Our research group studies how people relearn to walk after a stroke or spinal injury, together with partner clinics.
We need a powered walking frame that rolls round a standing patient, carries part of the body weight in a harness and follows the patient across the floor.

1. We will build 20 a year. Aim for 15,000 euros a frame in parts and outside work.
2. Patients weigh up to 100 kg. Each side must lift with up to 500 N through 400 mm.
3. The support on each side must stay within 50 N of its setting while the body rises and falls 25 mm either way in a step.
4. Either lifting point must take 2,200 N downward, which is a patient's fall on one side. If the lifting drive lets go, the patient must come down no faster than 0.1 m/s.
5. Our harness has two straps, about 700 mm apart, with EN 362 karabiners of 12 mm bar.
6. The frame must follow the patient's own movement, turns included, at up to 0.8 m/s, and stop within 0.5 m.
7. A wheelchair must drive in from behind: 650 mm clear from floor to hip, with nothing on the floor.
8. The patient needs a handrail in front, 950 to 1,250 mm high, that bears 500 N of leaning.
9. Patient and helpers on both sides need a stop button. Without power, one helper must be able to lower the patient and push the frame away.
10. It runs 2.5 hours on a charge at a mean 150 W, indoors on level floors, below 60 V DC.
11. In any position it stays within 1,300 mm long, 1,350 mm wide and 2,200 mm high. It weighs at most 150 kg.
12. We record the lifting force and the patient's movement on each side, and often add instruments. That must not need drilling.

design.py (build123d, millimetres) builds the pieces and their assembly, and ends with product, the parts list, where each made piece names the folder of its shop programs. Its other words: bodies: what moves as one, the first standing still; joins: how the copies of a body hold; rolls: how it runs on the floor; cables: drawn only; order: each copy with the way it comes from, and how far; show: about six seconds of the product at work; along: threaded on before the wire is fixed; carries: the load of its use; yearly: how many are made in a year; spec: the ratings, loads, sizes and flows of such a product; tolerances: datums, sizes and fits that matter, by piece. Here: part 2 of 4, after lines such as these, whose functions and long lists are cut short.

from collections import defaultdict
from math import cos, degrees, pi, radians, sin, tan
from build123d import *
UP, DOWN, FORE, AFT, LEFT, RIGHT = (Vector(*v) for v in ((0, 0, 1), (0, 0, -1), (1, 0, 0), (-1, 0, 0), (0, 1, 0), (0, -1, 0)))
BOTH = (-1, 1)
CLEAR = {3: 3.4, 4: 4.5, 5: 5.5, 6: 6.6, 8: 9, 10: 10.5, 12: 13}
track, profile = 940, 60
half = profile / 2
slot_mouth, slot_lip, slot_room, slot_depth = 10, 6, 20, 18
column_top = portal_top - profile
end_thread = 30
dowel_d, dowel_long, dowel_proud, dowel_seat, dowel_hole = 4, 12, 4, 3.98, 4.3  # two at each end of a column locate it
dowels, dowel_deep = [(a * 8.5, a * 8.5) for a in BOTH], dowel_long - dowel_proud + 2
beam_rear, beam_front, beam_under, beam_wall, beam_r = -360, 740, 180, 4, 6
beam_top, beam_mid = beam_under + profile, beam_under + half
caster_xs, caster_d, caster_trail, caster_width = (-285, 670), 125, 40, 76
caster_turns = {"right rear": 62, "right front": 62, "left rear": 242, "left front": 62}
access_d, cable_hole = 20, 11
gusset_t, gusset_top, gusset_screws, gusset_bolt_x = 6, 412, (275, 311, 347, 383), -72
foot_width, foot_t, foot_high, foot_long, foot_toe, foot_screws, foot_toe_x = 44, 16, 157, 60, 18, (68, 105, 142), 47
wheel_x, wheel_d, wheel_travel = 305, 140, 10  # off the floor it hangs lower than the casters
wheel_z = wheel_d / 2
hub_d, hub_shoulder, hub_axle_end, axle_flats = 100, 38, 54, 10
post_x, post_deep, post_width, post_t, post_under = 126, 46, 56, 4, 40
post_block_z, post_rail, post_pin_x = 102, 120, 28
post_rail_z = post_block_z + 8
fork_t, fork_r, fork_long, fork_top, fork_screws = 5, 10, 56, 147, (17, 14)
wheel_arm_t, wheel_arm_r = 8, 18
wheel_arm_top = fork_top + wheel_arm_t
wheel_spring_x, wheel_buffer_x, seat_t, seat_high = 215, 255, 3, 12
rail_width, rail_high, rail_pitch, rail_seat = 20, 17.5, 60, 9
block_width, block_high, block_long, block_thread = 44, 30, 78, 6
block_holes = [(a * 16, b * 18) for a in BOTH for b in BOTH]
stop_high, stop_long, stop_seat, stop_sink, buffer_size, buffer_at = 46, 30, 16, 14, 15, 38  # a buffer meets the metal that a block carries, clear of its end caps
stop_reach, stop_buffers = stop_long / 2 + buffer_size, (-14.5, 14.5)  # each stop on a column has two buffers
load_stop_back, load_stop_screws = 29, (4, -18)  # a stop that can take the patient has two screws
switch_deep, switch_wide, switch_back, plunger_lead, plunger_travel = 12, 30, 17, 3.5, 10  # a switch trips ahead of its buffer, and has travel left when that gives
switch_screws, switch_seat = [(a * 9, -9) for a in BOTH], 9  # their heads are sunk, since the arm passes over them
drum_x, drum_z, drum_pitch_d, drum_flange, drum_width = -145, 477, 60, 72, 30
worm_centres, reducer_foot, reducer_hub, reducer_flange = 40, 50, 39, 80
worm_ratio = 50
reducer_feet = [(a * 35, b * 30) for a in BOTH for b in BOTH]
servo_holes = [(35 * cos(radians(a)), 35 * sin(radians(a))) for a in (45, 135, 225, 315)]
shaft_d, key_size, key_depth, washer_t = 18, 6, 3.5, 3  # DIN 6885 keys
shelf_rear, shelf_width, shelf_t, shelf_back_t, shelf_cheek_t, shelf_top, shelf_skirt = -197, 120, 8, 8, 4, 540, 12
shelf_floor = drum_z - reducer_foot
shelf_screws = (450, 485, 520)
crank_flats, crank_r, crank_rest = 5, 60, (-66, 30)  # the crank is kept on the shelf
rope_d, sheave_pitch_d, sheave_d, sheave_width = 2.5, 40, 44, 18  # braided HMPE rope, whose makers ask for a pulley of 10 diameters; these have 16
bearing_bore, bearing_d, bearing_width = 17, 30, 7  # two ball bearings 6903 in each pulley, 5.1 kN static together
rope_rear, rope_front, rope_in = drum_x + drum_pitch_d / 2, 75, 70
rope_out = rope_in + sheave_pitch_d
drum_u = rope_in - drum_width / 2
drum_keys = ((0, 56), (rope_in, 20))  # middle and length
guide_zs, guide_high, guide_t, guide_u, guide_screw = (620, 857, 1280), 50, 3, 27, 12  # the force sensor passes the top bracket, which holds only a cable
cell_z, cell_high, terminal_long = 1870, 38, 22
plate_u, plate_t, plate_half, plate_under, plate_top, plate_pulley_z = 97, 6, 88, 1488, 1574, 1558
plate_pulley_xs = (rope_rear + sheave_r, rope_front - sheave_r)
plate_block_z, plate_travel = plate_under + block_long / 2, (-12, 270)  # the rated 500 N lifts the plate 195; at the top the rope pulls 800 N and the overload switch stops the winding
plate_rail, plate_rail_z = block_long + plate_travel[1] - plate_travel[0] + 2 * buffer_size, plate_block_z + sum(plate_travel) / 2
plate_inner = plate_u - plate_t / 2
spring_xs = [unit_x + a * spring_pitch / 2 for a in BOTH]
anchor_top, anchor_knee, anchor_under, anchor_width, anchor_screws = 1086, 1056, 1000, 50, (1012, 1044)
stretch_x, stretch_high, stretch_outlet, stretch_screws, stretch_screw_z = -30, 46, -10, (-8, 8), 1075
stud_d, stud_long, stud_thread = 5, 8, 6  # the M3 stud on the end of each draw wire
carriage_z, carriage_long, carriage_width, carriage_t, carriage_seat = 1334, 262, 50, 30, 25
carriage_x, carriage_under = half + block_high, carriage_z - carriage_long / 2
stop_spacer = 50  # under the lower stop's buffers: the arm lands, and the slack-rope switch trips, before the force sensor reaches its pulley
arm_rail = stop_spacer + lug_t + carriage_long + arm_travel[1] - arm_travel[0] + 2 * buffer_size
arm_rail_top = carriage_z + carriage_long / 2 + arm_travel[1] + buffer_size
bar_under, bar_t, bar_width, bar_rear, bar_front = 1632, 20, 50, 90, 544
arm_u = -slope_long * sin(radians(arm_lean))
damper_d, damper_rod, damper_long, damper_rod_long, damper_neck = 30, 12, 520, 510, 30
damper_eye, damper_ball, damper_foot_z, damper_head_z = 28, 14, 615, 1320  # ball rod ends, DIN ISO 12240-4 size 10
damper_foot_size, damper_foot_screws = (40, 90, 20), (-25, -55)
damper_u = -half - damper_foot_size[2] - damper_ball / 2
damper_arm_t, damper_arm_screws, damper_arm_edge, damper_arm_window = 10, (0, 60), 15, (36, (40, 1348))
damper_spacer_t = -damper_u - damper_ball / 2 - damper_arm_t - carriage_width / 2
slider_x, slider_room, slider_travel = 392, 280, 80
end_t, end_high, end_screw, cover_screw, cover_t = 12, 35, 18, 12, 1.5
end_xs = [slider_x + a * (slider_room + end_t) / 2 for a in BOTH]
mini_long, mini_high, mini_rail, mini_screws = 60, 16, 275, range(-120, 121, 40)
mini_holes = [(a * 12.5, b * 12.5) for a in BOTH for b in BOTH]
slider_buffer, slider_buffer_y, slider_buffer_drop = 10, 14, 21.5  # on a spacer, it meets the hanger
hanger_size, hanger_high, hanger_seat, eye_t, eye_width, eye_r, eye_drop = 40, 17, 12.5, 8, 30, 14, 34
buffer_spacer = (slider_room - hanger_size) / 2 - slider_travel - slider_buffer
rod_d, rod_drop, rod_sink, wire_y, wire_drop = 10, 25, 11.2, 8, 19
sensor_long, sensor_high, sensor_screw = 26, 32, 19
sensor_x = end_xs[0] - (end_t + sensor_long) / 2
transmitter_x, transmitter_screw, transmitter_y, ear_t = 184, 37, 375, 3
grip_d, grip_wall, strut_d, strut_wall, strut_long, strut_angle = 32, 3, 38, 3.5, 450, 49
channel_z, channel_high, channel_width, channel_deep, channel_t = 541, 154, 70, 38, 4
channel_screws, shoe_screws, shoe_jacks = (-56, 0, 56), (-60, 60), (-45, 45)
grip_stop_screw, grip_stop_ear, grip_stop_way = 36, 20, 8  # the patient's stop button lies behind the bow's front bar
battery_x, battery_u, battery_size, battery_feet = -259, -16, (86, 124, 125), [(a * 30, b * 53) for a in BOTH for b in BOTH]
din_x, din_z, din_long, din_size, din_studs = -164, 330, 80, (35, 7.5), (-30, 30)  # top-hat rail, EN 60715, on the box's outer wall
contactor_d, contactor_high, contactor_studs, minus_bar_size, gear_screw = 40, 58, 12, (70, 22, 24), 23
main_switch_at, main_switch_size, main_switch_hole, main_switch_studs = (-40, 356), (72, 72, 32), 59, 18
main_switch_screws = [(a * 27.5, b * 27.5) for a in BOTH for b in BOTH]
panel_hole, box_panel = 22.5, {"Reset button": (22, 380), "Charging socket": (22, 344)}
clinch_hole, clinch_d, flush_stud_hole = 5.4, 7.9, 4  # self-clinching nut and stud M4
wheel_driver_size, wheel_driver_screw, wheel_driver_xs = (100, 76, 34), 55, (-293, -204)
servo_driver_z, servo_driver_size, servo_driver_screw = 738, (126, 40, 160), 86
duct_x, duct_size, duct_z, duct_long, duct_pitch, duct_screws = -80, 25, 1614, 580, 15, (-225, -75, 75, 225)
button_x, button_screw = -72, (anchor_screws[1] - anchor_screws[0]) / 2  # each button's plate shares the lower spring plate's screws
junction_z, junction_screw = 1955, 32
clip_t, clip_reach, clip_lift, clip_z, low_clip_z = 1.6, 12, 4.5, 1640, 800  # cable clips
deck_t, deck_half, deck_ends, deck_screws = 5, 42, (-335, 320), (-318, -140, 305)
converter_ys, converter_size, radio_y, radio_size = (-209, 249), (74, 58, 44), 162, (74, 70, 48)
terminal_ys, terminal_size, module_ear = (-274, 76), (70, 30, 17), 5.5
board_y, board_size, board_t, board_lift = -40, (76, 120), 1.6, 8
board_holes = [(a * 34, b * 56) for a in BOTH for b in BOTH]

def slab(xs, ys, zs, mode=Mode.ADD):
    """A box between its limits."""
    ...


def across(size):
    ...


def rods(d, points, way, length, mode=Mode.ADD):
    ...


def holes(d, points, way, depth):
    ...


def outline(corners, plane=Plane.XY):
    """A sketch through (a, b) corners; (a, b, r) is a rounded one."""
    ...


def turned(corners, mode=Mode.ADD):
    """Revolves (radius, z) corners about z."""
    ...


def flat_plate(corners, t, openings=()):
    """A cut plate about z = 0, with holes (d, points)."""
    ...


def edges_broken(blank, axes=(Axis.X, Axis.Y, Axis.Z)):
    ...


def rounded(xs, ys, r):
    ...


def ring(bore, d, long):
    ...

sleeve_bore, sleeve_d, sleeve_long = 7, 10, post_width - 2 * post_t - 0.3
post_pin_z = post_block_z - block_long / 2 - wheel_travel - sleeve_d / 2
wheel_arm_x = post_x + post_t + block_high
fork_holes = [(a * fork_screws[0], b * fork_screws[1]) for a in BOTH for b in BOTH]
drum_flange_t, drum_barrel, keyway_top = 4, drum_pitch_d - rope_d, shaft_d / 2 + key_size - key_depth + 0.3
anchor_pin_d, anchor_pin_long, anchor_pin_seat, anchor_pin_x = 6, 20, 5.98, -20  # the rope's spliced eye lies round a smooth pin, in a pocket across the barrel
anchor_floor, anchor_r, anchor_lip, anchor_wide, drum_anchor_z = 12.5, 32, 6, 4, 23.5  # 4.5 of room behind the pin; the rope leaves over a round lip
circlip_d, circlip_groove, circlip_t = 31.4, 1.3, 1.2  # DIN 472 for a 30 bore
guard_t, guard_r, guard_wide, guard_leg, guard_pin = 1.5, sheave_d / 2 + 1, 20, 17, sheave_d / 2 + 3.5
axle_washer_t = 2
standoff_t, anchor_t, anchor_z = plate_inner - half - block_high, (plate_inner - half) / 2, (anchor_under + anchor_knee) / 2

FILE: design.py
deck_modules = [(y, converter_size) for y in converter_ys] + [(radio_y, radio_size)] + [(y, terminal_size) for y in terminal_ys]


def module_ears(size):
    return [a * (size[1] / 2 + module_ear) for a in BOTH]


def deck_plate_blank():
    return flat_plate(rounded((-deck_half, deck_half), deck_ends, 5), deck_t,
                      [(CLEAR[6], [(0, y) for y in deck_screws]), (3, [(x, board_y + y) for x, y in board_holes]),
                       (4, [(0, y + e) for y, size in deck_modules for e in module_ears(size)])])


def make_deck_plate():
    return edges_broken(deck_plate_blank())


def make_controller_board():
    with BuildPart() as part:
        extrude(outline(rounded(across(board_size[0]), across(board_size[1]), 3)), board_t, dir=UP)
        holes(3.2, [(x, y, 0) for x, y in board_holes], UP, board_t)
    return part.part


duct_standoff_bore, duct_standoff_d, duct_standoff_long = 6, 12, -duct_x - half


def make_duct_standoff():
    return ring(duct_standoff_bore, duct_standoff_d, duct_standoff_long)


def make_button_plate():
    return flat_plate(rounded((button_x - 26, 16), across(52), 8), guide_t, [(panel_hole, [(button_x, 0)]), (CLEAR[8], [(0, a * button_screw) for a in BOTH])])


# Bought: twin-wheel caster, about its swivel axis, trailing toward +x
caster_neck, caster_spigot, caster_gap = 164, 140, 15


def make_caster_plate():
    with BuildPart() as part:
        extrude(outline(rounded(across(54), across(54), 4), Plane.XY.offset(beam_under)), 9, dir=DOWN)
        rods(44, [(0, 0, beam_under)], DOWN, beam_under - caster_neck)
        rods(24, [(0, 0, beam_under)], DOWN, beam_under - caster_spigot)
        holes(12, [(0, 0, beam_under)], DOWN, end_thread)
    return part.part


def make_caster_housing():
    axis = Vector(caster_trail, 0, caster_d / 2)
    with BuildPart() as part:
        turned([(0, 62), (22, 62), (29, 75, 12), (29, caster_neck, 5), (12.03, caster_neck), (12.03, caster_spigot - 1), (0, caster_spigot - 1)])
        for a in BOTH:
            holes(caster_d + 3, [axis + LEFT * a * (caster_gap - 1)], LEFT * a, caster_width)
        rods(caster_d - 10, [axis + RIGHT * (caster_gap - 1)], LEFT, 2 * caster_gap - 2)
        holes(12.06, [axis + RIGHT * caster_gap], LEFT, 2 * caster_gap)
        slab((caster_trail, caster_trail + caster_d / 2 + 3), across(2 * caster_gap - 4), (74, 84))  # the lock's pedal, drawn released and fixed
    return part.part


def make_caster_wheels():
    rim, w = caster_d / 2 - 5, caster_width / 2
    flank = [(0, w + 2), (rim - 14, w + 1), (rim, w - 1), (rim, caster_gap), (12, caster_gap), (12, caster_gap - 0.9), (6, caster_gap - 0.9)]
    with BuildPart() as part:
        turned(flank + [(r, -z) for r, z in reversed(flank)])
    return part.part


def make_caster_tyre():
    r, w = caster_d / 2, caster_width / 2
    with BuildPart() as part:
        turned([(r - 5, caster_gap), (r, caster_gap, 3), (r, w - 1, 4), (r - 5, w - 1)])
    return part.part


# Bought: 5.5 inch hub motor, about z
hub_stack, hub_gap_r, hub_inner, hub_side, hub_slots = 14, 42, 18, 29, 18


def make_hub_axle():
    with BuildPart() as part:
        rods(12, [(0, 0, -hub_axle_end)], UP, 2 * hub_axle_end)
        slab(across(axle_flats), across(12), across(2 * hub_axle_end), Mode.INTERSECT)
        rods(17, [(0, 0, -hub_shoulder)], UP, 2 * hub_shoulder)
        rods(22, [(0, 0, -hub_inner)], UP, 2 * hub_inner)
        holes(7.4, [(0, 0, -hub_axle_end)], UP, hub_axle_end - hub_stack)
    return part.part


def make_hub_stator():
    with BuildPart() as part:
        turned([(hub_gap_r, -hub_stack), (hub_gap_r, hub_stack), (22, hub_stack), (22, 3), (11, 3), (11, -3), (22, -3), (22, -hub_stack)])
        with PolarLocations(34, hub_slots):
            Cylinder(3.5, 2 * hub_stack, mode=Mode.SUBTRACT)
        with PolarLocations(hub_gap_r - 2, hub_slots):
            Box(8, 2, 2 * hub_stack, mode=Mode.SUBTRACT)
    return part.part


def make_hub_winding():
    with BuildPart() as part:
        for a in BOTH:
            turned([(29, a * hub_stack), (39, a * hub_stack), (37, a * (hub_stack + 3.5)), (31, a * (hub_stack + 3.5))])
        with PolarLocations(34, hub_slots):
            Cylinder(3.2, 2 * hub_stack)
    return part.part


def make_hub_brake():
    """One on each side of the stator: springs press it on the cover until 24 V draws it back."""
    with BuildPart() as part:
        turned([(22, hub_stack), (28, hub_stack), (28, hub_inner), (44, hub_inner), (44, hub_side - 6.3), (22, hub_side - 4.5)])
    return part.part


def make_hub_rotor():
    with BuildPart() as part:
        turned([(hub_gap_r + 0.6, -hub_stack), (hub_gap_r + 3.5, -hub_stack), (hub_gap_r + 3.5, -hub_inner), (hub_d / 2, -hub_inner), (hub_d / 2, hub_inner),
                (hub_gap_r + 3.5, hub_inner), (hub_gap_r + 3.5, hub_stack), (hub_gap_r + 0.6, hub_stack)])
        with PolarLocations(hub_gap_r + 1.4, 20):  # the gaps between its twenty magnets
            Box(4, 1.5, 2 * hub_stack, mode=Mode.SUBTRACT)
    return part.part


def make_hub_cover():
    with BuildPart() as part:
        turned([(hub_d / 2, hub_inner), (hub_d / 2, hub_side - 3), (hub_d / 2 - 4, hub_side), (22, hub_side + 1), (9, hub_side + 1), (9, hub_inner + 10), (17.5, hub_inner + 10),
                (17.5, hub_inner), (21, hub_inner), (21, hub_side - 4), (hub_gap_r + 3.5, hub_side - 6), (hub_gap_r + 3.5, hub_inner)])
    return part.part


def make_hub_tyre():
    with BuildPart() as part:
        with BuildSketch(Plane.XZ):
            with BuildLine():
                EllipticalCenterArc((hub_d / 2, 0), (wheel_d - hub_d) / 2, hub_side - 3, start_angle=-90, arc_size=180)
                Line((hub_d / 2, hub_side - 3), (hub_d / 2, 3 - hub_side))
            make_face()
        revolve(axis=Axis.Z)
    return part.part


def make_hub_release():
    """It turns on the axle, between cover and fork, and has a tab for the thumb."""
    a, b = hub_side + 3, hub_shoulder - 2
    with BuildPart() as part:
        rods(28, [(0, 0, a)], UP, b - a)
        slab((-52, 0), across(10), (a, b))
        slab((-52, -42), across(10), (b, b + 12))
        holes(17.06, [(0, 0, a)], UP, b - a)
    return part.part


def make_sealed_bearing(bore, d, wide):
    """A bearing inside a bought unit, with its two seals set back."""
    a, b, step = bore / 2 + 0.02, d / 2, (d - bore) / 8
    with BuildPart() as part:
        turned([(a, 0), (a + step, 0), (a + step, 0.6), (b - step, 0.6), (b - step, 0), (b, 0), (b, wide), (b - step, wide), (b - step, wide - 0.6),
                (a + step, wide - 0.6), (a + step, wide), (a, wide)])
    return part.part


# Bought: worm reducer 040, about its output axis (y), with the worm along x above it
reducer_side, reducer_room, reducer_foot_t, worm_r, worm_seats = 36, 70, 8, 10, ((-62, 25, 47, 12), (34, 15, 35, 11))


def make_reducer_housing():
    w, worm = reducer_side - 1, Vector(0, 0, worm_centres)
    with BuildPart() as part:
        extrude(outline(rounded(across(90), (-44, 50), 14), Plane.XZ), 22, both=True)
        rods(87, [(0, -reducer_side + 3, 0)], LEFT, 2 * reducer_side - 6)
        rods(58, [worm + AFT * 72], FORE, 122)
        rods(100, [worm + AFT * reducer_flange], FORE, 9)
        slab(across(100), (-w, w), (-reducer_foot, reducer_foot_t - reducer_foot))
        for a in BOTH:
            slab(across(100), (a * w, a * (w - 12)), (64, 71))
            slab(across(100), (a * w, a * 20), (46, 50))
            for b in BOTH:
                slab((b * 50, b * 44), (a * w, 0), (-reducer_foot, 71))
                slab((b * 16, b * 12), (a * (w - 2), 0), (38, 68))
        holes(reducer_room, [(0, -reducer_side, 0)], LEFT, 2 * reducer_side)
        holes(30, [worm + AFT * reducer_flange], FORE, reducer_flange + 46)
        for x, _, d, wide in worm_seats:
            holes(d, [worm + FORE * x], FORE, wide)
        holes(50, [worm + AFT * reducer_flange], FORE, 4)
        holes(5, [(-reducer_flange, y, worm_centres + z) for y, z in servo_holes], FORE, 9)
        holes(CLEAR[6], [(x, y, -reducer_foot) for x, y in reducer_feet], UP, reducer_foot_t)
    return part.part


def make_reducer_cover():
    face = reducer_side - 3
    with BuildPart() as part:
        turned([(27.5, 16), (reducer_room / 2, 16), (reducer_room / 2, face), (41, face), (41, reducer_side - 1), (30, reducer_side), (23.5, reducer_side), (23.5, 29), (27.5, 29)])
        with Locations((0, 0, reducer_side)), PolarLocations(36, 8, 22.5):
            Cylinder(3.5, 3)
    return part.part


def make_worm_shaft():
    """Along z, which is forward; its hollow end takes the motor's keyed shaft."""
    lead = pi * 1.25
    ridges = [c for k in range(-4, 5) for c in ((7.5, (k - 0.4) * lead), (worm_r, (k - 0.15) * lead), (worm_r, (k + 0.15) * lead), (7.5, (k + 0.4) * lead))]
    with BuildPart() as part:  # its thread is drawn as rings
        turned([(7, -74), (12.5, -74), (12.5, -50), (14, -50), (14, -44), (7.5, -42), *ridges, (7.5, 30), (10, 30), (10, 34), (7.5, 34), (7.5, 45), (0, 45), (0, -48), (7, -48)])
        slab((0, 9.3), across(5), (-74, -50), Mode.SUBTRACT)
    return part.part


def make_worm_wheel():
    flank = [(shaft_d / 2, reducer_hub), (15, reducer_hub), (15, 16), (18, 16), (18, 7), (26, 7), (26, 10), (33, 10)]
    with BuildPart() as part:
        turned(flank + [(r, -z) for r, z in reversed(flank)])
        Torus(worm_centres, worm_r + 0.3, mode=Mode.SUBTRACT)
        with PolarLocations(31, worm_ratio):
            Box(7, 1.8, 20, mode=Mode.SUBTRACT)
        slab((0, keyway_top), across(key_size), across(2 * reducer_hub), Mode.SUBTRACT)
    return part.part


# Bought: 60 mm servo motor, its flange on z = 0 and its shaft toward +z
servo_long, servo_tail, servo_stack, servo_rotor_r, servo_seats, servo_plug_z = 100, 113, (-62, -17), 16, ((-12, 15, 35, 11), (-75, 12, 28, 8)), -88


def make_servo_housing():
    with BuildPart() as part:
        extrude(outline(rounded(across(60), across(60), 5)), servo_long, dir=DOWN)
        for x, y in servo_holes:
            with Locations(Location((1.2 * x, 1.2 * y, -8), (0, 0, 45))):
                Box(25, 25, servo_long, align=(Align.CENTER, Align.CENTER, Align.MAX), mode=Mode.SUBTRACT)
        holes(CLEAR[5], [(x, y, 0) for x, y in servo_holes], DOWN, 8)
        rods(49.98, [(0, 0, 0)], UP, 3)
        turned([(0, -servo_long), (25, -servo_long), (25, -servo_tail, 4), (0, -servo_tail)])
        slab((29, 40), across(26), (servo_plug_z - 11, servo_plug_z + 11))
        rods(18, [(40, 0, servo_plug_z)], FORE, 6)
        for a in BOTH:
            slab(across(26), (a * 30, a * 29.5), (-86, -22), Mode.SUBTRACT)
        holes(8.06, [(0, -30, servo_plug_z)], LEFT, 6)  # for the brake's release
        turned([(0, 3), (8, 3), (8, -1), (17.5, -1), (17.5, -12), (26, -12), (26, -67), (14, -67), (14, -75), (10, -75), (10, -77), (23, -77), (23, -98), (19, -98), (19, -110), (5.5, -110),
                (5.5, -servo_tail), (0, -servo_tail)], Mode.SUBTRACT)
    return part.part


def make_servo_stator():
    a, b = servo_stack
    with BuildPart() as part:
        turned([(servo_rotor_r + 0.5, a), (18, a), (18, a - 4, 1.5), (24, a - 4, 1.5), (24, a), (26, a), (26, b), (24, b), (24, b + 4, 1.5), (18, b + 4, 1.5), (18, b), (servo_rotor_r + 0.5, b)])
    return part.part


def make_servo_rotor():
    a, b = servo_stack
    with BuildPart() as part:
        turned([(0, 30), (6.99, 30), (6.99, 0), (7.5, 0), (7.5, -12), (10, -12), (10, b), (servo_rotor_r, b), (servo_rotor_r, a), (8, a), (8, -67), (6, -67), (6, -92), (20, -92),
                (20, -95), (5, -95), (5, -102), (12, -102), (12, -103), (5, -103), (5, -servo_tail), (0, -servo_tail)])
        extrude(hexagon(crank_flats + 0.1, -servo_tail), 8, mode=Mode.SUBTRACT)
        slab((0, 9), across(4.96), (8, 28))
    return part.part


def make_servo_brake():
    with BuildPart() as part:
        turned([(8, -77), (23, -77), (23, -98), (8, -98), (8, -95.2), (21, -95.2), (21, -91.8), (8, -91.8)])
    return part.part


def make_servo_encoder():
    with BuildPart() as part:
        turned([(5.5, -110), (19, -110), (19, -106), (5.5, -106)])
        slab((6, 13), across(8), (-106, -103.5))
    return part.part


def make_servo_release():
    """Its cam draws the brake's armature back, and latches past centre."""
    with BuildPart() as part:
        rods(8, [(0, -24.5, servo_plug_z)], RIGHT, 9)
        extrude(outline(rounded(across(12), (servo_plug_z - 7, servo_plug_z + 48), 4), Plane.XZ.offset(30.5)), 3, dir=RIGHT)
    return part.part


def make_lowering_crank():
    """A hand drill's gear case with its bit, grip and crank, drawn as one"""
    with BuildPart() as part:
        extrude(hexagon(crank_flats), 30, dir=DOWN)
        turned([(0, 0), (22, 0, 2), (22, 30, 2), (6, 30), (6, 34), (0, 34)])
        rods(22, [(0, 0, 15)], FORE, 80)
        extrude(outline(rounded((-7, crank_r + 7), across(14), 6), Plane.XY.offset(34)), 4, dir=UP)
        rods(14, [(crank_r, 0, 38)], UP, 50)
    return part.part


# Bought: guides
def rail_section(wide, high, waist, plane, play=0):
    w = wide / 2 + play
    flank = [(w, 0), (w, 0.35 * high), (w - waist, 0.5 * high), (w - waist, 0.6 * high), (w, 0.75 * high), (w, high + play)]
    return outline(flank + [(-a, b) for a, b in reversed(flank)], plane)


def rail_holes(long):
    count = int((long - 20) // rail_pitch) + 1
    return [(k - (count - 1) / 2) * rail_pitch for k in range(count)]


def make_rail(long, tapped=False):
    """It lies on z = 0, along y."""
    points = [(0, y, 0) for y in rail_holes(long)]
    with BuildPart() as part:
        extrude(rail_section(rail_width, rail_high, 2, Plane.XZ), long / 2, both=True)
        if tapped:
            holes(6, points, UP, 10)
        else:
            holes(6, points, UP, rail_high)
            holes(9.5, [(x, y, rail_seat) for x, y, _ in points], UP, rail_high)
    return part.part


def make_rail_block():
    with BuildPart() as part:
        slab(across(block_width), across(52), (4.5, block_high))
        slab(across(block_width - 1), across(block_long), (4.5, block_high - 1))
        extrude(rail_section(rail_width, rail_high, 2, Plane.XZ, 0.03), block_long, both=True, mode=Mode.SUBTRACT)
        holes(5, [(x, y, block_high) for x, y in block_holes], DOWN, block_thread + 1)
    return part.part


def make_slider_rail():
    with BuildPart() as part:
        extrude(rail_section(15, 10, 1, Plane.XZ), mini_rail / 2, both=True)
        holes(3.5, [(0, y, 0) for y in mini_screws], UP, 10)
        holes(6, [(0, y, 5.5) for y in mini_screws], UP, 10)
    return part.part


def make_slider_block():
    with BuildPart() as part:
        slab(across(32), across(44), (4, mini_high))
        slab(across(31), across(mini_long), (4, mini_high - 0.5))
        extrude(rail_section(15, 10, 1, Plane.XZ, 0.03), mini_long, both=True, mode=Mode.SUBTRACT)
        holes(3, [(x, y, mini_high) for x, y in mini_holes], DOWN, 4.5)
    return part.part


def make_buffer(size):
    with BuildPart() as part:
        turned([(0, -6), (2, -6), (2, 0), (size / 2, 0), (size / 2, size, 1), (0, size)])
    return part.part


def rod_end(way):
    """A ball eye about y at the origin, with its neck toward way; for use inside BuildPart."""
    rods(damper_rod, [(0, 0, 0)], way, damper_neck)
    rods(damper_eye, [(0, -5, 0)], LEFT, 10)
    rods(15, [(0, -damper_ball / 2, 0)], LEFT, damper_ball)
    holes(10.1, [(0, -damper_ball / 2, 0)], LEFT, damper_ball)


def make_damper_body():
    """It stands on its eye; oil, piston and valve are inside."""
    r, bore, top = damper_d / 2, damper_rod / 2 + 0.03, damper_neck + damper_long
    with BuildPart() as part:
        turned([(0, damper_neck), (r, damper_neck, 2), (r, top, 2), (bore, top), (bore, damper_neck + 10), (0, damper_neck + 10)])
        rod_end(UP)
    return part.part


def make_damper_rod():
    with BuildPart() as part:
        rods(damper_rod, [(0, 0, -damper_neck)], DOWN, damper_rod_long)
        rod_end(DOWN)
    return part.part


# Bought: sensors and electrics
def make_force_sensor():
    with BuildPart() as part:
        slab(across(32), across(16), across(cell_high))
        for a in BOTH:
            slab((a * 16, -a * 8), across(16), (a * 7, a * 9), Mode.SUBTRACT)
            holes(6, [(0, 0, a * cell_high / 2)], DOWN * a, 9.5)
        holes(8, [(0, -8, 0)], LEFT, 16)
    return part.part


def make_rope_terminal(stud):
    """An eye bolt with a thimble, round which the rope is spliced: its thread points to -z, and the rope leaves at the top."""
    eye = [(0, -3, terminal_long - 9)]
    with BuildPart() as part:
        rods(6, [(0, 0, 0)], DOWN, stud)
        extrude(hexagon(10), 5)
        rods(18, eye, LEFT, 6)
        holes(8, eye, LEFT, 6)
    return part.part


def make_wire_stud():
    with BuildPart() as part:
        turned([(0, -stud_thread), (1.5, -stud_thread), (1.5, 0), (stud_d / 2, 0), (stud_d / 2, stud_long - 2), (1, stud_long), (0, stud_long)])
    return part.part


def make_rope_turns():
    with BuildPart() as part:  # the four turns that lie on the drum are drawn as rings
        with BuildSketch(Plane.XZ):
            with Locations([(drum_pitch_d / 2, drum_anchor_z - k * (rope_d - 0.05)) for k in range(4)]):
                Circle(rope_d / 2 - 0.01)
        revolve(axis=Axis.Z)
        eye = (anchor_pin_d + rope_d) / 2
        with Locations((anchor_pin_x, 0, drum_anchor_z)):
            Torus(eye, rope_d / 2 - 0.01)
        rods(rope_d - 0.5, [(anchor_pin_x - eye, 0, drum_anchor_z)], AFT, drum_pitch_d / 2 + anchor_pin_x - eye)
    return part.part


def make_limit_switch():
    with BuildPart() as part:
        extrude(outline(rounded(across(switch_wide), (-switch_back, stop_reach - 16), 3)), switch_deep, dir=UP)
        rods(11, [(0, stop_reach - 16, switch_deep / 2)], LEFT, 8)
        holes(7.06, [(0, stop_reach - 8, switch_deep / 2)], RIGHT, 10 + plunger_travel + 0.5)
        holes(CLEAR[4], [(x, y, 0) for x, y in switch_screws], UP, switch_deep)
        holes(8.5, [(x, y, switch_seat) for x, y in switch_screws], UP, switch_deep)
    return part.part


def make_switch_plunger():
    with BuildPart() as part:
        rods(7, [(0, stop_reach + plunger_lead, switch_deep / 2)], RIGHT, 18 + plunger_lead)
        fillet(part.edges().filter_by(GeomType.CIRCLE).sort_by(Axis.Y)[-1], 2)
    return part.part

def make_displacement_sensor():
    with BuildPart() as part:
        slab(across(sensor_long), across(48), (-sensor_high, 0))
        turned([(0, -sensor_high), (13, -sensor_high), (13, -2 * sensor_high, 2), (0, -2 * sensor_high)])
        holes(CLEAR[4], [(0, a * sensor_screw, 0) for a in BOTH], DOWN, sensor_high)
    return part.part


def make_stretch_sensor():
    """It stands behind the lower spring plate, which lies along y = 0; its tapped ear reaches down the plate's inner face."""
    face, drum = -plate_t / 2, Vector(0, -42, stretch_high / 2)
    with BuildPart() as part:
        extrude(outline(rounded(across(30), (0, stretch_high), 6), Plane.XZ.offset(18)), 24, dir=RIGHT)
        rods(stretch_high - 16, [drum], LEFT, 38)
        slab(across(28), (-20, face), (stretch_screw_z - anchor_top - 6, 6))
        rods(6, [(0, stretch_outlet, stretch_high / 2)], UP, stretch_high / 2)
        holes(4, [(x, face, stretch_screw_z - anchor_top) for x in stretch_screws], RIGHT, 9)
    return part.part


def make_transmitter():
    with BuildPart() as part:
        extrude(outline(rounded(across(62), across(50), 3)), 26, dir=UP)
        extrude(outline(rounded(across(2 * transmitter_screw + 12), across(16), 3)), ear_t, dir=UP)
        holes(CLEAR[5], [(a * transmitter_screw, 0, 0) for a in BOTH], UP, ear_t)
        for a in BOTH:
            rods(11, [(a * 31, b * 15, 14) for b in BOTH], FORE * a, 5)
    return part.part


def make_wheel_driver():
    """It lies on z = 0 or stands on its -y edge; its plugs face +x."""
    long, wide, high = wheel_driver_size
    with BuildPart() as part:
        slab(across(long), across(wide), (0, high))
        slab(across(2 * wheel_driver_screw + 10), across(wide), (0, ear_t))
        slab(across(2 * wheel_driver_screw + 10), (-wide / 2, ear_t - wide / 2), (0, high))
        with Locations((0, 2, high)), GridLocations(8, 0, 11, 1):
            Box(4.5, wide - 4, 14, mode=Mode.SUBTRACT)
        slab((long / 2 - 3, long / 2), across(56), (8, 25), Mode.SUBTRACT)
        holes(CLEAR[4], [(a * wheel_driver_screw, 0, 0) for a in BOTH], UP, ear_t)
        holes(CLEAR[4], [(a * wheel_driver_screw, -wide / 2, high / 2) for a in BOTH], LEFT, ear_t)
    return part.part


servo_sockets, socket_high = {"motor": (-110, -1), "encoder": (-88, -1), "supply": (-68, 1), "limits": (-49, 1)}, 4  # x, and bottom or top


def make_servo_driver():
    """Its back lies on x = 0, against the column."""
    deep, wide, high = servo_driver_size
    with BuildPart() as part:
        slab((-deep, 0), across(wide), across(high))
        slab((-ear_t, 0), across(wide), across(2 * servo_driver_screw + 12))
        holes(CLEAR[5], [(0, 0, a * servo_driver_screw) for a in BOTH], AFT, ear_t)
        for a in BOTH:
            with Locations([(-deep / 2 + k * 14, a * wide / 2, 0) for k in range(-4, 4)]):
                Box(7, 10, high, mode=Mode.SUBTRACT)
            slab((-deep + 26, -deep + 62), (0, a * wide / 2), (-32, 32))
        for x, a in servo_sockets.values():
            slab((x - 9, x + 9), across(24), (0, a * (high / 2 + socket_high)))
    return part.part


def make_module(size):
    """A cased module with an ear at each end, for the deck."""
    with BuildPart() as part:
        extrude(outline(rounded(across(size[0]), across(size[1]), 2)), size[2], dir=UP)
        slab(across(18), across(size[1] + 2 * module_ear + 10), (0, ear_t))
        holes(CLEAR[4], [(0, y, 0) for y in module_ears(size)], UP, ear_t)
        with Locations((0, 0, size[2])), GridLocations(0, 8, 1, size[1] // 8 - 1):
            Box(size[0] - 12, 3, 4, mode=Mode.SUBTRACT)
    return part.part


def make_converter():
    """Its front plate has two lamps."""
    front = converter_size[0] / 2
    with BuildPart() as part:
        add(make_module(converter_size))
        holes(5, [(front, a * 4, 12) for a in BOTH], AFT, 2)
        for a in BOTH:  # the plate's seam
            slab((front - 5, front - 4), (a * converter_size[1] / 2, a * (converter_size[1] / 2 - 0.8)), (0, converter_size[2]), Mode.SUBTRACT)
    return part.part


def make_radio_link():
    """It has two sockets in front and two aerial stubs on top."""
    front, high = radio_size[0] / 2, radio_size[2]
    with BuildPart() as part:
        add(make_module(radio_size))
        for a in BOTH:
            slab((front - 4, front), (a * 7, a * 25), (15, 33), Mode.SUBTRACT)
            rods(9, [(a * 18, a * 18, high - 3)], UP, 9)
    return part.part


gear_feet, gear_thread = [(a * gear_screw, 0, 0) for a in BOTH], 8


def make_switchgear(size):
    """A covered fuse holder or bus bar on z = 0, with two tapped inserts."""
    with BuildPart() as part:
        extrude(outline(rounded(across(size[0]), across(size[1]), 2)), size[2], dir=UP)
        holes(4, gear_feet, UP, gear_thread)
    return part.part


def make_contactor():
    """A sealed can on z = 0, with two studs on top."""
    with BuildPart() as part:
        rods(contactor_d, [(0, 0, 0)], UP, contactor_high)
        extrude(outline(rounded(across(2 * gear_screw + 10), across(12), 4)), gear_thread + 2, dir=UP)
        rods(8, [(0, a * contactor_studs, contactor_high) for a in BOTH], UP, 12)
        holes(4, gear_feet, UP, gear_thread)
    return part.part


def make_main_switch():
    """Its body lies behind z = 0, with two M8 studs; its knob, drawn fixed, stands out toward +z."""
    wide, high, deep = main_switch_size
    with BuildPart() as part:
        extrude(outline(rounded(across(wide), across(high), 6)), deep, dir=DOWN)
        turned([(0, 0), (main_switch_hole / 2 - 0.5, 0), (main_switch_hole / 2 - 0.5, 8, 2), (0, 8)])
        extrude(outline(rounded(across(48), across(12), 5), Plane.XY.offset(8)), 16, dir=UP)
        rods(8, [(a * main_switch_studs, 0, -deep) for a in BOTH], DOWN, 16)
        holes(4, [(x, y, 0) for x, y in main_switch_screws], DOWN, gear_thread)
    return part.part


def make_din_rail():
    """It lies on z = 0, along x."""
    w, high, back = din_size[0] / 2, din_size[1], 13.5
    flank = [(back, 0), (back, high - 1), (w, high - 1), (w, high), (back - 1, high), (back - 1, 1)]
    with BuildPart() as part:
        extrude(outline(flank + [(-a, b) for a, b in reversed(flank)], Plane.YZ), din_long / 2, both=True)
        holes(CLEAR[4], [(x, 0, 0) for x in din_studs], UP, 1)
    return part.part


def make_din_module(size):
    """Its foot snaps behind the flanges of a rail that lies on z = 0, along x."""
    (wide, high, deep), (rail, face) = size, din_size
    with BuildPart() as part:
        slab(across(wide), across(high), (face - 2, face - 2 + deep))
        slab(across(wide), across(rail), (face - 1, face), Mode.SUBTRACT)
        slab(across(wide), across(rail - 1), (0, face), Mode.SUBTRACT)
        slab(across(wide), across(12), (face, face + 2), Mode.SUBTRACT)
    return part.part


def make_junction_box():
    with BuildPart() as part:
        slab(across(36), across(2 * junction_screw - 14), (0, 20))
        slab(across(14), across(2 * junction_screw + 12), (0, ear_t))
        holes(CLEAR[5], [(0, a * junction_screw, 0) for a in BOTH], UP, ear_t)
    return part.part


def make_battery():
    with BuildPart() as part:
        extrude(outline(rounded(across(battery_size[0]), across(battery_size[1]), 3)), battery_size[2], dir=UP)
        holes(5, [(x, y, 0) for x, y in battery_feet], UP, 10)
    return part.part


def make_panel_part(head, long):
    """A 22 mm panel part: its head stands on z = 0 and its thread points to -z."""
    with BuildPart() as part:  # its button or knob is drawn fixed
        turned([(0, -long), (11, -long), (11, 0), (14.5, 0), (14.5, 4), *head])
    return part.part


def make_handrail_stop():
    """Its saddle lies on the bow, whose axis is y; its button, drawn fixed, points to +z."""
    with BuildPart() as part:
        extrude(outline(rounded(across(30), across(54), 4), Plane.XY.offset(10)), 34, dir=UP)
        extrude(outline(rounded(across(16), across(2 * grip_stop_screw + 12), 3), Plane.XY.offset(10)), grip_stop_ear - 10, dir=UP)
        turned([(0, 44), (7, 44), (7, 50), (14.5, 50, 1), (14.5, 60, 5), (0, 61)])
        holes(grip_d, [(0, -50, 0)], LEFT, 100)
        holes(CLEAR[4], [(0, a * grip_stop_screw, 0) for a in BOTH], UP, grip_stop_ear)
    return part.part


def make_wiring_duct():
    """Slotted duct: its back lies on z = 0 and it runs along y."""
    w, wall, lip = duct_size / 2, 1.5, 6
    flank = [(w, 0), (w, duct_size), (lip, duct_size), (lip, duct_size - wall), (w - wall, duct_size - wall), (w - wall, wall)]
    with BuildPart() as part:
        extrude(outline(flank + [(-a, b) for a, b in reversed(flank)], Plane.XZ), duct_long / 2, both=True)
        with Locations((0, 0, 5)), GridLocations(0, duct_pitch, 1, duct_long // duct_pitch):
            Box(duct_size, 6, duct_size, align=(Align.CENTER, Align.CENTER, Align.MIN), mode=Mode.SUBTRACT)
        holes(CLEAR[5], [(0, y, 0) for y in duct_screws], UP, wall)
    return part.part


def make_cable_bush(long):
    r = cable_hole / 2 + 0.15
    with BuildPart() as part:
        turned([(4.6, -long), (r - 0.5, -long), (r, 0.5 - long), (r, 0), (6.4, 0), (6.4, 1.5), (5.2, 1.5), (4.6, 0.5)])
    return part.part


def make_cable_clip():
    """Its tab lies on z = 0 and its loop stands toward +x, along y."""
    with BuildPart() as part:
        slab((-6, clip_reach), across(12), (0, clip_t))
        rods(2 * clip_lift, [(clip_reach, -6, clip_lift)], LEFT, 12)
        holes(4, [(clip_reach, -6, clip_lift)], LEFT, 12)
        holes(CLEAR[6], [(0, 0, 0)], UP, clip_t)
    return part.part


# Bought: standard parts
CAP = {3: (5.5, 2.5), 4: (7, 3), 5: (8.5, 4), 6: (10, 5), 8: (13, 6), 10: (16, 8), 12: (18, 10)}
HEXAGON = {6: (10, 4)}
BUTTON = {3: (5.7, 1.65, 2), 4: (7.6, 2.2, 2.5), 5: (9.5, 2.75, 3), 6: (10.5, 3.3, 4), 8: (14, 4.4, 5), 10: (17.5, 5.5, 6)}


def hexagon(flats, z=0):
    with BuildSketch(Plane.XY.offset(z)) as sketch:
        RegularPolygon(flats / 2, 6, major_radius=False)
    return sketch.sketch


def make_screw(norm, m, long):
    r, tip = m / 2, min(0.12 * m, 0.6)
    if norm == "ISO4762":
        (d, key), high = CAP[m], m
        head = [(r, 0), (d / 2, 0), (d / 2, 0.9 * m), (d / 2 - 0.1 * m, high)]
    elif norm == "ISO7380":
        d, high, key = BUTTON[m]
        head = [(r, 0), (d / 2, 0), (d / 2, 0.15 * high), (0.45 * d, 0.45 * high), (0.34 * d, 0.8 * high), (0.22 * d, high)]
    elif norm == "ISO10642":
        key, high, head = BUTTON[m][2], 0, [(r, -0.62 * m), (1.12 * m, 0)]
    else:
        key, high, head = m / 2, 0, [(r, 0)]
    with BuildPart() as part:
        turned([(0, -long), (r - tip, -long), (r, tip - long), *head, (0, high)])
        if norm == "ISO4017":
            extrude(hexagon(HEXAGON[m][0]), HEXAGON[m][1])
        else:
            extrude(hexagon(key, high), 0.4 * m, dir=DOWN, mode=Mode.SUBTRACT)
    return part.part


def make_nut(m, flats, high, collar=0):
    with BuildPart() as part:
        extrude(hexagon(flats), high)
        rods(0.9 * flats, [(0, 0, 0)], UP, high + collar)
        holes(m, [(0, 0, 0)], UP, high + collar)
    return part.part


def make_clinch_nut():
    with BuildPart() as part:
        turned([(2, -0.9), (clinch_hole / 2, -0.9), (clinch_hole / 2, 0), (clinch_d / 2, 0), (clinch_d / 2, 2), (2, 2)])
    return part.part


def make_flush_stud():
    with BuildPart() as part:
        turned([(0, 0), (2, 0), (2, 9.5), (1.5, 10), (0, 10)])
    return part.part


def make_circlip():
    with BuildPart() as part:
        turned([(circlip_d / 2 - 2.5, 0), (circlip_d / 2, 0), (circlip_d / 2, circlip_t), (circlip_d / 2 - 2.5, circlip_t)])
        lugs = [(circlip_d / 2 - 3, a * 4.7, 0) for a in BOTH]
        rods(3.6, lugs, UP, circlip_t)
        holes(2, lugs, UP, circlip_t)
        slab((0, circlip_d), across(6), (0, circlip_t), Mode.SUBTRACT)
    return part.part


nut_depths, nut_wide, nut_long = (2.5, slot_lip + 6), 16, 19


def make_slot_nut(m):
    """For the 10 mm slot: z = 0 is the profile's face, and the slot runs along y. It rolls in through the mouth, and its sprung ball holds it where it is put."""
    (top, back), neck, wing = nut_depths, slot_mouth / 2 - 0.2, nut_wide / 2
    flank = [(neck, -top), (neck, -slot_lip), (wing, -slot_lip), (wing, -slot_lip - 2.5), (neck, -back)]
    with BuildPart() as part:
        extrude(outline(flank + [(-a, z) for a, z in reversed(flank)], Plane.XZ), nut_long / 2, both=True)
        rods(4, [(0, nut_long / 2 - 3, -back)], DOWN, slot_depth - back)  # the ball on its spring, drawn as a peg
        holes(m, [(0, 0, 0)], DOWN, back)
    return part.part


def make_dowel(d, long):
    r, tip = d / 2, d / 10
    with BuildPart() as part:
        turned([(0, 0), (r - tip, 0), (r, tip), (r, long - tip), (r - tip, long), (0, long)])
    return part.part


def make_key(long):
    with BuildPart() as part:
        with BuildSketch(Plane.YZ):
            SlotOverall(long - 0.2, key_size - 0.02, rotation=90)
        extrude(amount=key_size)
    return part.part


def make_spacer(m, flats, long, stud):
    with BuildPart() as part:
        extrude(hexagon(flats), long)
        rods(m, [(0, 0, 0)], DOWN, stud)
        holes(m, [(0, 0, long)], DOWN, stud + 1)
    return part.part


def make_bearing_outer_ring():
    r, race, shield = bearing_d / 2, 12.3, 10.7
    with BuildPart() as part:
        turned([(race, 0), (r, 0), (r, bearing_width), (race, bearing_width), (race, bearing_width - 0.3), (shield, bearing_width - 0.3), (shield, 0.3), (race, 0.3)])
    return part.part


# Where the copies go, in the order of assembly
places, bodies, joins, order, named = defaultdict(list), defaultdict(list, frame=[]), [], [], {}
SIDES = {-1: "right", 1: "left"}


def spot(s, x, u, z):
    return Vector(x, s * (track / 2 + u), z)


def at(point, z=UP, x=None):
    return Location(Plane(origin=point, x_dir=x, z_dir=z))


def on_face(point, out, y=UP):
    return at(point, out, y.cross(out))


def upright(s, u):
    """For a plate drawn in x and height."""
    return at(spot(s, 0, u, 0), RIGHT, FORE)


def copies(piece, *spots, body="frame"):
    first = len(places[piece]) + 1
    places[piece] += spots
    names = [f"{piece}-{first + k}" for k in range(len(spots))]
    bodies[body] += names
    return names


def put(steps, names, way=UP, travel=60, **more):
    steps.append({"put": names, "from": way, "travel": travel, **more} if steps else {"put": names})
    return names


def put_group(steps, name, inner, way=UP, travel=120):
    steps.append({"group": name, "steps": inner})
    steps.append({"put": ["@" + name], "from": way, "travel": travel})


def screws(steps, kind, points, out, body="frame", lock_nut=False):
    """The frame shakes as it rolls: a screw without a lock nut gets thread lock."""
    name = kind + ", thread lock" * (not lock_nut)
    return put(steps, copies(name, *[at(p, out) for p in points], body=body), out, int(kind.split("x")[-1]) + 4)


def slot_screws(steps, kind, points, out, t, nuts, slot=UP):
    """Screws through t of metal into nuts that wait in the slot."""
    nuts += copies("Slot nut " + kind.split()[-1].split("x")[0], *[on_face(p, out, slot) for p in points])
    return screws(steps, kind, [p + out * t for p in points], out)


def bushes(steps, wall, points, out=UP, piece="Cable bush", travel=12):
    names = put(steps, copies(piece, *[at(p, out) for p in points]), out, travel)
    joins.extend([name, wall[0], "press"] for name in names)


def pressed_in(steps, piece, sheet, points, way, travel):
    names = put(steps, copies(piece, *[at(p, way) for p in points]), way if travel > 0 else -way, abs(travel))
    joins.extend([name, sheet[0], "press"] for name in names)


def clip(steps, point, out, toward, body="frame"):
    put(steps, copies("Cable clip", at(point, out, toward), body=body), out, 15)


def weld(*pairs):
    joins.extend([a[0], b[0], "weld"] for a, b in pairs)


def fit_pulley(steps, name, place, way, carrier):
    """A sheave with its two bearings pressed in; the inner rings stay with the carrier."""
    inner = []
    sheave = named[name] = put(inner, copies("Sheave", place, body=name))
    for rings in (place * Pos(0, 0, -bearing_width), place):
        outer = copies("Bearing outer ring", rings, body=name)
        put(inner, outer + copies("Bearing inner ring", rings, body=carrier), way, 20)
        joins.append([outer[0], sheave[0], "press"])
    circlip = put(inner, copies("Circlip", place * Pos(0, 0, bearing_width), body=name), way, 10)
    joins.append([circlip[0], sheave[0], "snap"])
    put_group(steps, name, inner, way, 30)


def fit_stop(steps, name, point, out, toward, nuts, loaded=True, switch=True):
    """The stop at a rail's end, with the limit switch that trips just ahead of its buffers; without a switch, these stand on spacers."""
    place = on_face(point, out, toward)
    piece, ys = ("Load stop", load_stop_screws) if loaded else ("Rail stop", [0])
    put(steps, copies(piece, place), out)
    slot_screws(steps, "Cap screw M8x30", [point + toward * y for y in ys], out, stop_seat, nuts)
    seats = [place * at((x, stop_long / 2, buffer_at), LEFT) for x in stop_buffers]
    if switch:
        named[name + " buffer"] = put(steps, copies("Buffer", *seats), toward, 8)
        place *= Pos(0, 0, stop_high)
        named[name + " switch"], named[name + " plunger"] = copies("Limit switch", place), copies("Switch plunger", place, body=name + " plunger")
        put(steps, named[name + " switch"] + named[name + " plunger"], out, 30)
        screws(steps, "Button screw M4x16", [(place * Pos(x, y, switch_seat)).position for x, y in switch_screws], out)
    else:
        put(steps, copies("Stop spacer", *seats), toward, 8)
        named[name + " buffer"] = put(steps, copies("Buffer", *[seat * Pos(0, 0, stop_spacer) for seat in seats]), toward, 8)


def fit_drive_wheel(steps, s):
    side, out = SIDES[s], LEFT * s
    fork, wheel, axis = side + " fork", side + " wheel", spot(s, wheel_x, 0, wheel_z)
    spring_top = spot(s, wheel_spring_x, 0, beam_top - beam_wall)
    put(steps, copies("Spring seat", at(spring_top, DOWN)), DOWN, 80)
    screws(steps, "Button screw M6x16", [spring_top + UP * beam_wall], UP)
    named[fork + " buffer"] = put(steps, copies("Buffer", at(spot(s, wheel_buffer_x, 0, beam_under), DOWN)), DOWN, 10)
    web = spot(s, post_x + post_t, 0, 0)
    put(steps, copies("Wheel rail", on_face(web + UP * post_rail_z, FORE)) + (block := copies("Wheel rail block", on_face(web + UP * post_block_z, FORE), body=fork)), FORE)
    screws(steps, "Button screw M6x12", [spot(s, post_x, 0, post_rail_z + y) for y in rail_holes(post_rail)], AFT)
    pin = spot(s, post_x + post_pin_x, 0, post_pin_z)
    named[fork + " stop"] = put(steps, copies("Stop sleeve", at(pin - out * sleeve_long / 2, out)), DOWN, 20) + block
    screws(steps, "Cap screw M6x65", [pin - out * post_width / 2], -out, lock_nut=True)
    put(steps, copies("Lock nut M6", at(pin + out * post_width / 2, out)), out, 15)
    named[fork + " spring"] = put(steps, copies("Wheel spring", at(spot(s, wheel_spring_x, 0, wheel_arm_top + seat_t))), DOWN, 90)
    arm = []
    named[fork] = put(arm, copies("Wheel arm", at(spot(s, wheel_arm_x, 0, wheel_arm_top)), body=fork))
    put(arm, copies("Fork cheek", at(axis, UP, FORE), at(axis, UP, AFT), body=fork), DOWN)
    screws(arm, "Button screw M6x12", [spot(s, wheel_x + x, y, fork_top - fork_t) for x, y in fork_holes], DOWN, fork)
    put(arm, copies("Spring seat", at(spot(s, wheel_spring_x, 0, wheel_arm_top)), body=fork))
    screws(arm, "Button screw M6x16", [spot(s, wheel_spring_x, 0, fork_top)], DOWN, fork)
    put_group(steps, side + " wheel arm", arm, DOWN, 130)
    seats = [spot(s, wheel_arm_x + wheel_arm_t, y, post_block_z + z) for y, z in block_holes]
    put(steps, copies("Washer M5", *[at(p, FORE) for p in seats], body=fork), FORE, 10)
    screws(steps, "Cap screw M5x14", [p + FORE for p in seats], FORE, fork)
    hub, flipped = at(axis, out, FORE), at(axis, -out, FORE)
    named[wheel] = copies("Hub stator", hub, body=fork) + copies("Hub rotor", hub, body=wheel) + copies("Hub tyre", hub, body=wheel)
    named[wheel + " release"] = copies("Hub release", at(axis, LEFT, FORE), body=wheel + " release") + copies("Hub axle", hub, body=fork)
    put(steps, named[wheel] + named[wheel + " release"] + copies("Hub winding", hub, body=fork) + copies("Hub cover", hub, flipped, body=wheel)
        + copies("Hub brake", hub, flipped, body=fork) + copies("Hub bearing", *[p * Pos(0, 0, hub_inner) for p in (hub, flipped)], body=wheel), DOWN, 100)
    for way in (out, -out):
        put(steps, copies("Axle nut, thread lock", at(axis + way * (hub_shoulder + fork_t), way), body=fork), way, 20)


def fit_casters(steps, s):
    for x, end in zip(caster_xs, ("rear", "front")):
        name = f"{SIDES[s]} {end}"
        place = Pos(spot(s, x, 0, 0)) * Rot(0, 0, caster_turns[name])
        axle = [place * at((caster_trail, 0, caster_d / 2), way) for way in (LEFT, RIGHT)]
        named[name + " caster"] = copies("Caster tyre", *axle, body=name + " caster wheel")
        put(steps, copies("Caster plate", at(spot(s, x, 0, 0))) + copies("Caster housing", place, body=name + " caster")
            + copies("Caster wheels", axle[0], body=name + " caster wheel") + named[name + " caster"], DOWN)
        put(steps, copies("Cap screw M12x30, thread lock", at(spot(s, x, 0, beam_under + beam_wall))), UP, 90)


def fit_column(steps, s, nuts):
    column, out = [], LEFT * s
    post = put(column, copies("Column", at(spot(s, 0, 0, beam_top))))
    for z, way in ((beam_top, DOWN), (column_top, UP)):
        pressed_in(column, "Dowel", post, [spot(s, x, 0, z) + LEFT * y - way * (dowel_long - dowel_proud) for x, y in dowels], way, 15)
    put(column, nuts, UP, column_top - beam_top)
    put_group(steps, SIDES[s] + " column", column)
    put(steps, copies("Cap screw M12x30, thread lock", at(spot(s, 0, 0, beam_top - beam_wall), DOWN)), DOWN, 90)
    for a in BOTH:
        put(steps, copies("Foot gusset", upright(s, a * (half + gusset_t / 2))), out * a)
        slot_screws(steps, "Button screw M8x20", [spot(s, 0, a * half, z) for z in gusset_screws], out * a, gusset_t, nuts)
        screws(steps, "Button screw M8x20", [spot(s, gusset_bolt_x, a * (half + gusset_t), beam_mid)], out * a)
    put(steps, copies("Foot bracket", at(spot(s, half, 0, beam_top))), FORE)
    slot_screws(steps, "Button screw M8x30", [spot(s, half, 0, beam_top + z) for z in foot_screws], FORE, foot_t, nuts)
    screws(steps, "Button screw M8x30", [spot(s, half + foot_toe_x, 0, beam_top + foot_toe)], UP)
    put(steps, copies("Strut channel", at(spot(s, half, 0, channel_z))), FORE)
    slot_screws(steps, "Button screw M8x16", [spot(s, half, 0, channel_z + z) for z in channel_screws], FORE, channel_t, nuts)


def fit_winch(steps, s, nuts):
    side, out, shelf, winch, shaft = SIDES[s], LEFT * s, [], [], []
    drum, worm, centre = side + " drum", side + " worm", spot(s, drum_x, 0, drum_z)
    floor = put(shelf, copies("Shelf floor", at(spot(s, 0, 0, shelf_floor - shelf_t / 2))))
    back = put(shelf, copies("Shelf back", on_face(spot(s, -half - shelf_back_t / 2, 0, 0), FORE)))
    weld((floor, back))
    for a in BOTH:
        cheek = put(shelf, copies("Shelf cheek", upright(s, a * (shelf_width + shelf_cheek_t) / 2)), out * a)
        weld((cheek, floor), (cheek, back))
    put_group(steps, side + " shelf", shelf, AFT)
    slot_screws(steps, "Button screw M8x20", [spot(s, -half, 0, z) for z in shelf_screws], AFT, shelf_back_t, nuts)
    output, flipped, inlet = at(centre, out, FORE), at(centre, -out, FORE), at(centre + UP * worm_centres, FORE, UP)
    named[worm] = copies("Worm shaft", inlet, body=worm) + copies("Worm wheel", output, body=drum)
    put(winch, copies("Reducer housing", at(centre)) + named[worm] + copies("Reducer cover", output, flipped)
        + copies("Reducer output bearing", *[p * Pos(0, 0, 16) for p in (output, flipped)])
        + copies("Worm input bearing", inlet * Pos(0, 0, worm_seats[0][0])) + copies("Worm end bearing", inlet * Pos(0, 0, worm_seats[1][0])))
    motor = inlet * Pos(0, 0, -reducer_flange)
    named[side + " servo"] = copies("Servo stator", motor) + copies("Servo rotor", motor, body=worm)
    named[drum + " release"] = copies("Servo release", motor, body=drum + " release") + copies("Servo housing", motor)
    put(winch, named[drum + " release"] + named[side + " servo"] + copies("Servo brake", motor) + copies("Servo encoder", motor)
        + copies("Servo front bearing", motor * Pos(0, 0, servo_seats[0][0])) + copies("Servo rear bearing", motor * Pos(0, 0, servo_seats[1][0])), AFT, 40)
    put(winch, copies("Cap screw M5x16, thread lock", *[motor * at((x, y, -8), DOWN) for x, y in servo_holes]), AFT, 20)
    put(shaft, copies("Drum shaft", output, body=drum))
    for key, (z, _) in zip(("Reducer key", "Drum key"), drum_keys):
        put(shaft, copies(key, output * Pos(shaft_d / 2 - key_depth, 0, z), body=drum), FORE, 10)
    put_group(winch, side + " drum shaft", shaft, out, 90)
    barrel = output * Pos(0, 0, drum_u)
    named[drum] = put(winch, copies("Drum", barrel, body=drum), out, 40)
    turns = copies("Rope turns", barrel, body=drum)
    winch.append({"put": turns, "in_place": "wound"})
    pin = put(winch, copies("Anchor pin", barrel * Pos(anchor_pin_x, 0, drum_width - anchor_pin_long), body=drum), out, anchor_pin_long + 5)
    joins.extend([[turns[0], named[drum][0], "linked"], [pin[0], named[drum][0], "press"]])
    for way, u in ((-out, reducer_hub), (out, drum_u + drum_width)):  # the outer washer covers the pin
        put(winch, copies("End washer", at(centre + way * u, way), body=drum), way, 10)
        screws(winch, "Button screw M6x16", [centre + way * (u + washer_t)], way, drum)
    put_group(steps, side + " winch", winch, AFT, 150)
    for x, u in reducer_feet:
        put(steps, copies("Foot nut", at(spot(s, drum_x + x, u, shelf_floor + reducer_foot_t))), out if u > 0 else -out, 15)
    screws(steps, "Hexagon screw M6x25", [spot(s, drum_x + x, u, shelf_floor - shelf_t) for x, u in reducer_feet], DOWN)
    crank = put(steps, copies("Lowering crank", at(spot(s, crank_rest[0], 0, shelf_floor) + LEFT * crank_rest[1], UP, RIGHT)), UP, 35)
    joins.append([crank[0], floor[0], "rests"])
    for z in guide_zs:
        guide = []
        put(guide, copies("Guide bracket", at(spot(s, -half, 0, z), UP * s, FORE)))
        inside = spot(s, rope_rear, guide_u - guide_t, z)
        if z < guide_zs[-1]:
            put(guide, copies("Rope guide", at(inside + out * guide_t, out, UP)), out)
            screws(guide, "Button screw M6x16", [inside], -out)
        else:
            clip(guide, inside, -out, FORE)
            screws(guide, "Button screw M6x12", [inside + out * guide_t], out, lock_nut=True)
            put(guide, copies("Lock nut M6", at(inside - out * clip_t, -out)), -out, 12)
        put_group(steps, f"{side} bracket at {z}", guide, AFT, 40)
        slot_screws(steps, "Button screw M6x16", [spot(s, -half, 0, z + a * guide_screw) for a in BOTH], AFT, guide_t, nuts)


def fit_rail(steps, piece, long, middle, out, nuts, blocks):
    """A rail with a screw in each hole; blocks gives the height and body of each block, from the lowest."""
    put(steps, copies(piece, on_face(middle, out)), out)
    slot_screws(steps, "Cap screw M5x20", [middle + UP * y for y in rail_holes(long)], out, rail_seat, nuts)
    return put(steps, [copies(piece + " block", on_face(Vector(middle.X, middle.Y, z), out), body=body)[0] for z, body in blocks], UP, long)


def fit_spring_unit(steps, s, nuts):
    side, out = SIDES[s], LEFT * s
    plate, outer = side + " spring plate", plate_u + plate_t / 2
    fit_rail(steps, "Plate rail", plate_rail, spot(s, 0, half, plate_rail_z), out, nuts, [(plate_block_z, plate)])
    for a, end in ((-1, "lower"), (1, "upper")):
        fit_stop(steps, f"{plate} {end}", spot(s, 0, half, plate_rail_z + a * (plate_rail + stop_long) / 2), out, DOWN * a, nuts)
    named[plate + " standoff"] = put(steps, copies("Plate standoff", on_face(spot(s, 0, half + block_high, plate_block_z), out), body=plate), out)
    unit = []
    named[plate] = put(unit, copies("Upper spring plate", upright(s, plate_u), body=plate))
    for x, end in zip(plate_pulley_xs, ("rear", "front")):
        put(unit, copies("Pulley spacer", at(spot(s, x, outer, plate_pulley_z), out), body=plate), out, 10)
        fit_pulley(unit, f"{side} {end} plate pulley", at(spot(s, x, rope_out, plate_pulley_z), out), out, plate)
        face = spot(s, x, rope_out + bearing_width, plate_pulley_z)
        put(unit, copies("Washer M10", at(face, out), body=plate), out, 10)
        screws(unit, "Button screw M10x35", [face + out * axle_washer_t], out, plate)
        put(unit, copies("Nut M10", at(spot(s, x, plate_inner, plate_pulley_z), -out), body=plate), -out, 10)
        screws(unit, "Cap screw M5x20", [spot(s, x, plate_inner, plate_pulley_z - guard_pin)], -out, plate)  # a guard pin for the rope
    put_group(steps, plate, unit, out)
    screws(steps, "Cap screw M5x45", [spot(s, x, outer, plate_block_z + z) for x, z in block_holes], out, plate)
    for u in (half, half + anchor_t):
        put(steps, copies("Anchor block", on_face(spot(s, 0, u, anchor_z), out)), out)
    put(steps, copies("Lower spring plate", upright(s, plate_u)), out)
    fit_stop_button(steps, s, outer, anchor_z)
    slot_screws(steps, "Cap screw M8x90", [spot(s, 0, half, z) for z in anchor_screws], out, outer - half + guide_t, nuts)
    sensor = spot(s, stretch_x, plate_u, anchor_top)
    put(steps, copies("Stretch sensor", at(sensor, UP, FORE * s)))
    screws(steps, "Button screw M4x12", [spot(s, stretch_x + x, outer, stretch_screw_z) for x in stretch_screws], out)
    put(steps, copies("Wire stud, thread lock", at(spot(s, stretch_x, plate_u, plate_under), DOWN), body=plate), DOWN, 10)
    named[plate + " springs"] = put(steps, copies("Main spring", *[at(spot(s, x, plate_u, anchor_top), UP, out) for x in spring_xs]), out)


def fit_slider(s):
    """The arm's bar with all that it carries, built on the bench."""
    side, steps = SIDES[s], []
    arm, slider = side + " arm", side + " slider"

    def bar(x, y=0, drop=0):
        return spot(s, x, arm_u, bar_under - drop) + LEFT * y

    put(steps, copies("Arm bar", at(bar(0)), body=arm))
    put(steps, copies("Slider rail", on_face(bar(slider_x), DOWN, FORE), body=arm), DOWN)
    screws(steps, "Cap screw M3x10", [bar(slider_x + x, 0, 5.5) for x in mini_screws], DOWN, arm)
    put(steps, copies("Slider rail block", on_face(bar(slider_x), DOWN, FORE), body=slider), FORE, mini_rail)
    named[slider] = put(steps, copies("Hanger", at(bar(slider_x, 0, mini_high)), body=slider), DOWN)
    screws(steps, "Cap screw M3x16", [bar(slider_x + x, y, mini_high + hanger_seat) for x, y in mini_holes], DOWN, slider)
    put(steps, copies("Wire stud, thread lock", at(bar(slider_x - hanger_size / 2, wire_y, wire_drop), AFT), body=slider), AFT, 10)
    put(steps, copies("Spring rod", at(bar(slider_x, 0, rod_drop), FORE), body=arm), FORE, slider_room)
    named[slider + " springs"], named[slider + " buffers"] = [], []
    for x, way in zip(end_xs, (AFT, FORE)):
        named[slider + " springs"] += put(steps, copies("Centring spring", at(bar(slider_x, 0, rod_drop) + way * hanger_size / 2, way), body=arm), way, slider_room / 2)
        end = []
        put(end, copies("Slider end", at(bar(x), UP, way), body=arm))
        seat = bar(x, way.X * slider_buffer_y, slider_buffer_drop) - way * end_t / 2
        put(end, copies("Buffer spacer", at(seat, -way), body=arm), -way, 10)
        named[slider + " buffers"] += put(end, copies("Slider buffer", at(seat - way * buffer_spacer, -way), body=arm), -way, 10)
        put_group(steps, f"{slider} end at {x:g}", end, way, 40)
        screws(steps, "Button screw M5x30", [bar(x, a * end_screw, -bar_t) for a in BOTH], UP, arm)
        screws(steps, "Countersunk screw M5x20", [bar(x, 0, rod_drop) + way * end_t / 2], way, arm)
    put(steps, copies("Displacement sensor", at(bar(sensor_x)), body=arm), DOWN)
    screws(steps, "Cap screw M4x40", [bar(sensor_x, a * sensor_screw, sensor_high) for a in BOTH], DOWN, arm)
    put(steps, copies("Slider cover", at(bar(slider_x, 0, end_high + cover_t)), body=arm), DOWN)
    screws(steps, "Button screw M4x8", [bar(x, a * cover_screw, end_high + cover_t) for x in end_xs for a in BOTH], DOWN, arm)
    put(steps, copies("Transmitter", at(bar(transmitter_x, 0, -bar_t)), body=arm))
    screws(steps, "Button screw M5x12", [bar(transmitter_x + a * transmitter_screw, 0, -bar_t - ear_t) for a in BOTH], UP, arm)
    return steps


arm_rail_z = arm_rail_top - arm_rail / 2

def fit_damper(steps, s, nuts):
    arm, inward, foot_t = SIDES[s] + " arm", RIGHT * s, damper_foot_size[2]
    foot, flank = spot(s, 0, -half, damper_foot_z), spot(s, carriage_x + carriage_t / 2, -carriage_width / 2, carriage_z)
    put(steps, copies("Damper foot", on_face(foot, inward)), inward)
    slot_screws(steps, "Button screw M8x35", [foot + UP * z for z in damper_foot_screws], inward, foot_t, nuts)
    put(steps, copies("Damper spacer", on_face(flank, inward), body=arm), inward)
    put(steps, copies("Damper arm", upright(s, damper_u + (damper_ball + damper_arm_t) / 2), body=arm), inward)
    screws(steps, "Cap screw M8x40", [flank + UP * z + inward * (damper_spacer_t + damper_arm_t) for z in damper_arm_screws], inward, arm)
    lower, upper = (spot(s, 0, damper_u, z) for z in (damper_foot_z, damper_head_z))
    put(steps, copies("Damper body", at(lower)) + copies("Damper rod", at(upper), body=arm), inward)
    screws(steps, "Cap screw M10x30", [lower + inward * damper_ball / 2], inward)
    screws(steps, "Cap screw M10x25", [upper + inward * damper_ball / 2], inward, arm)
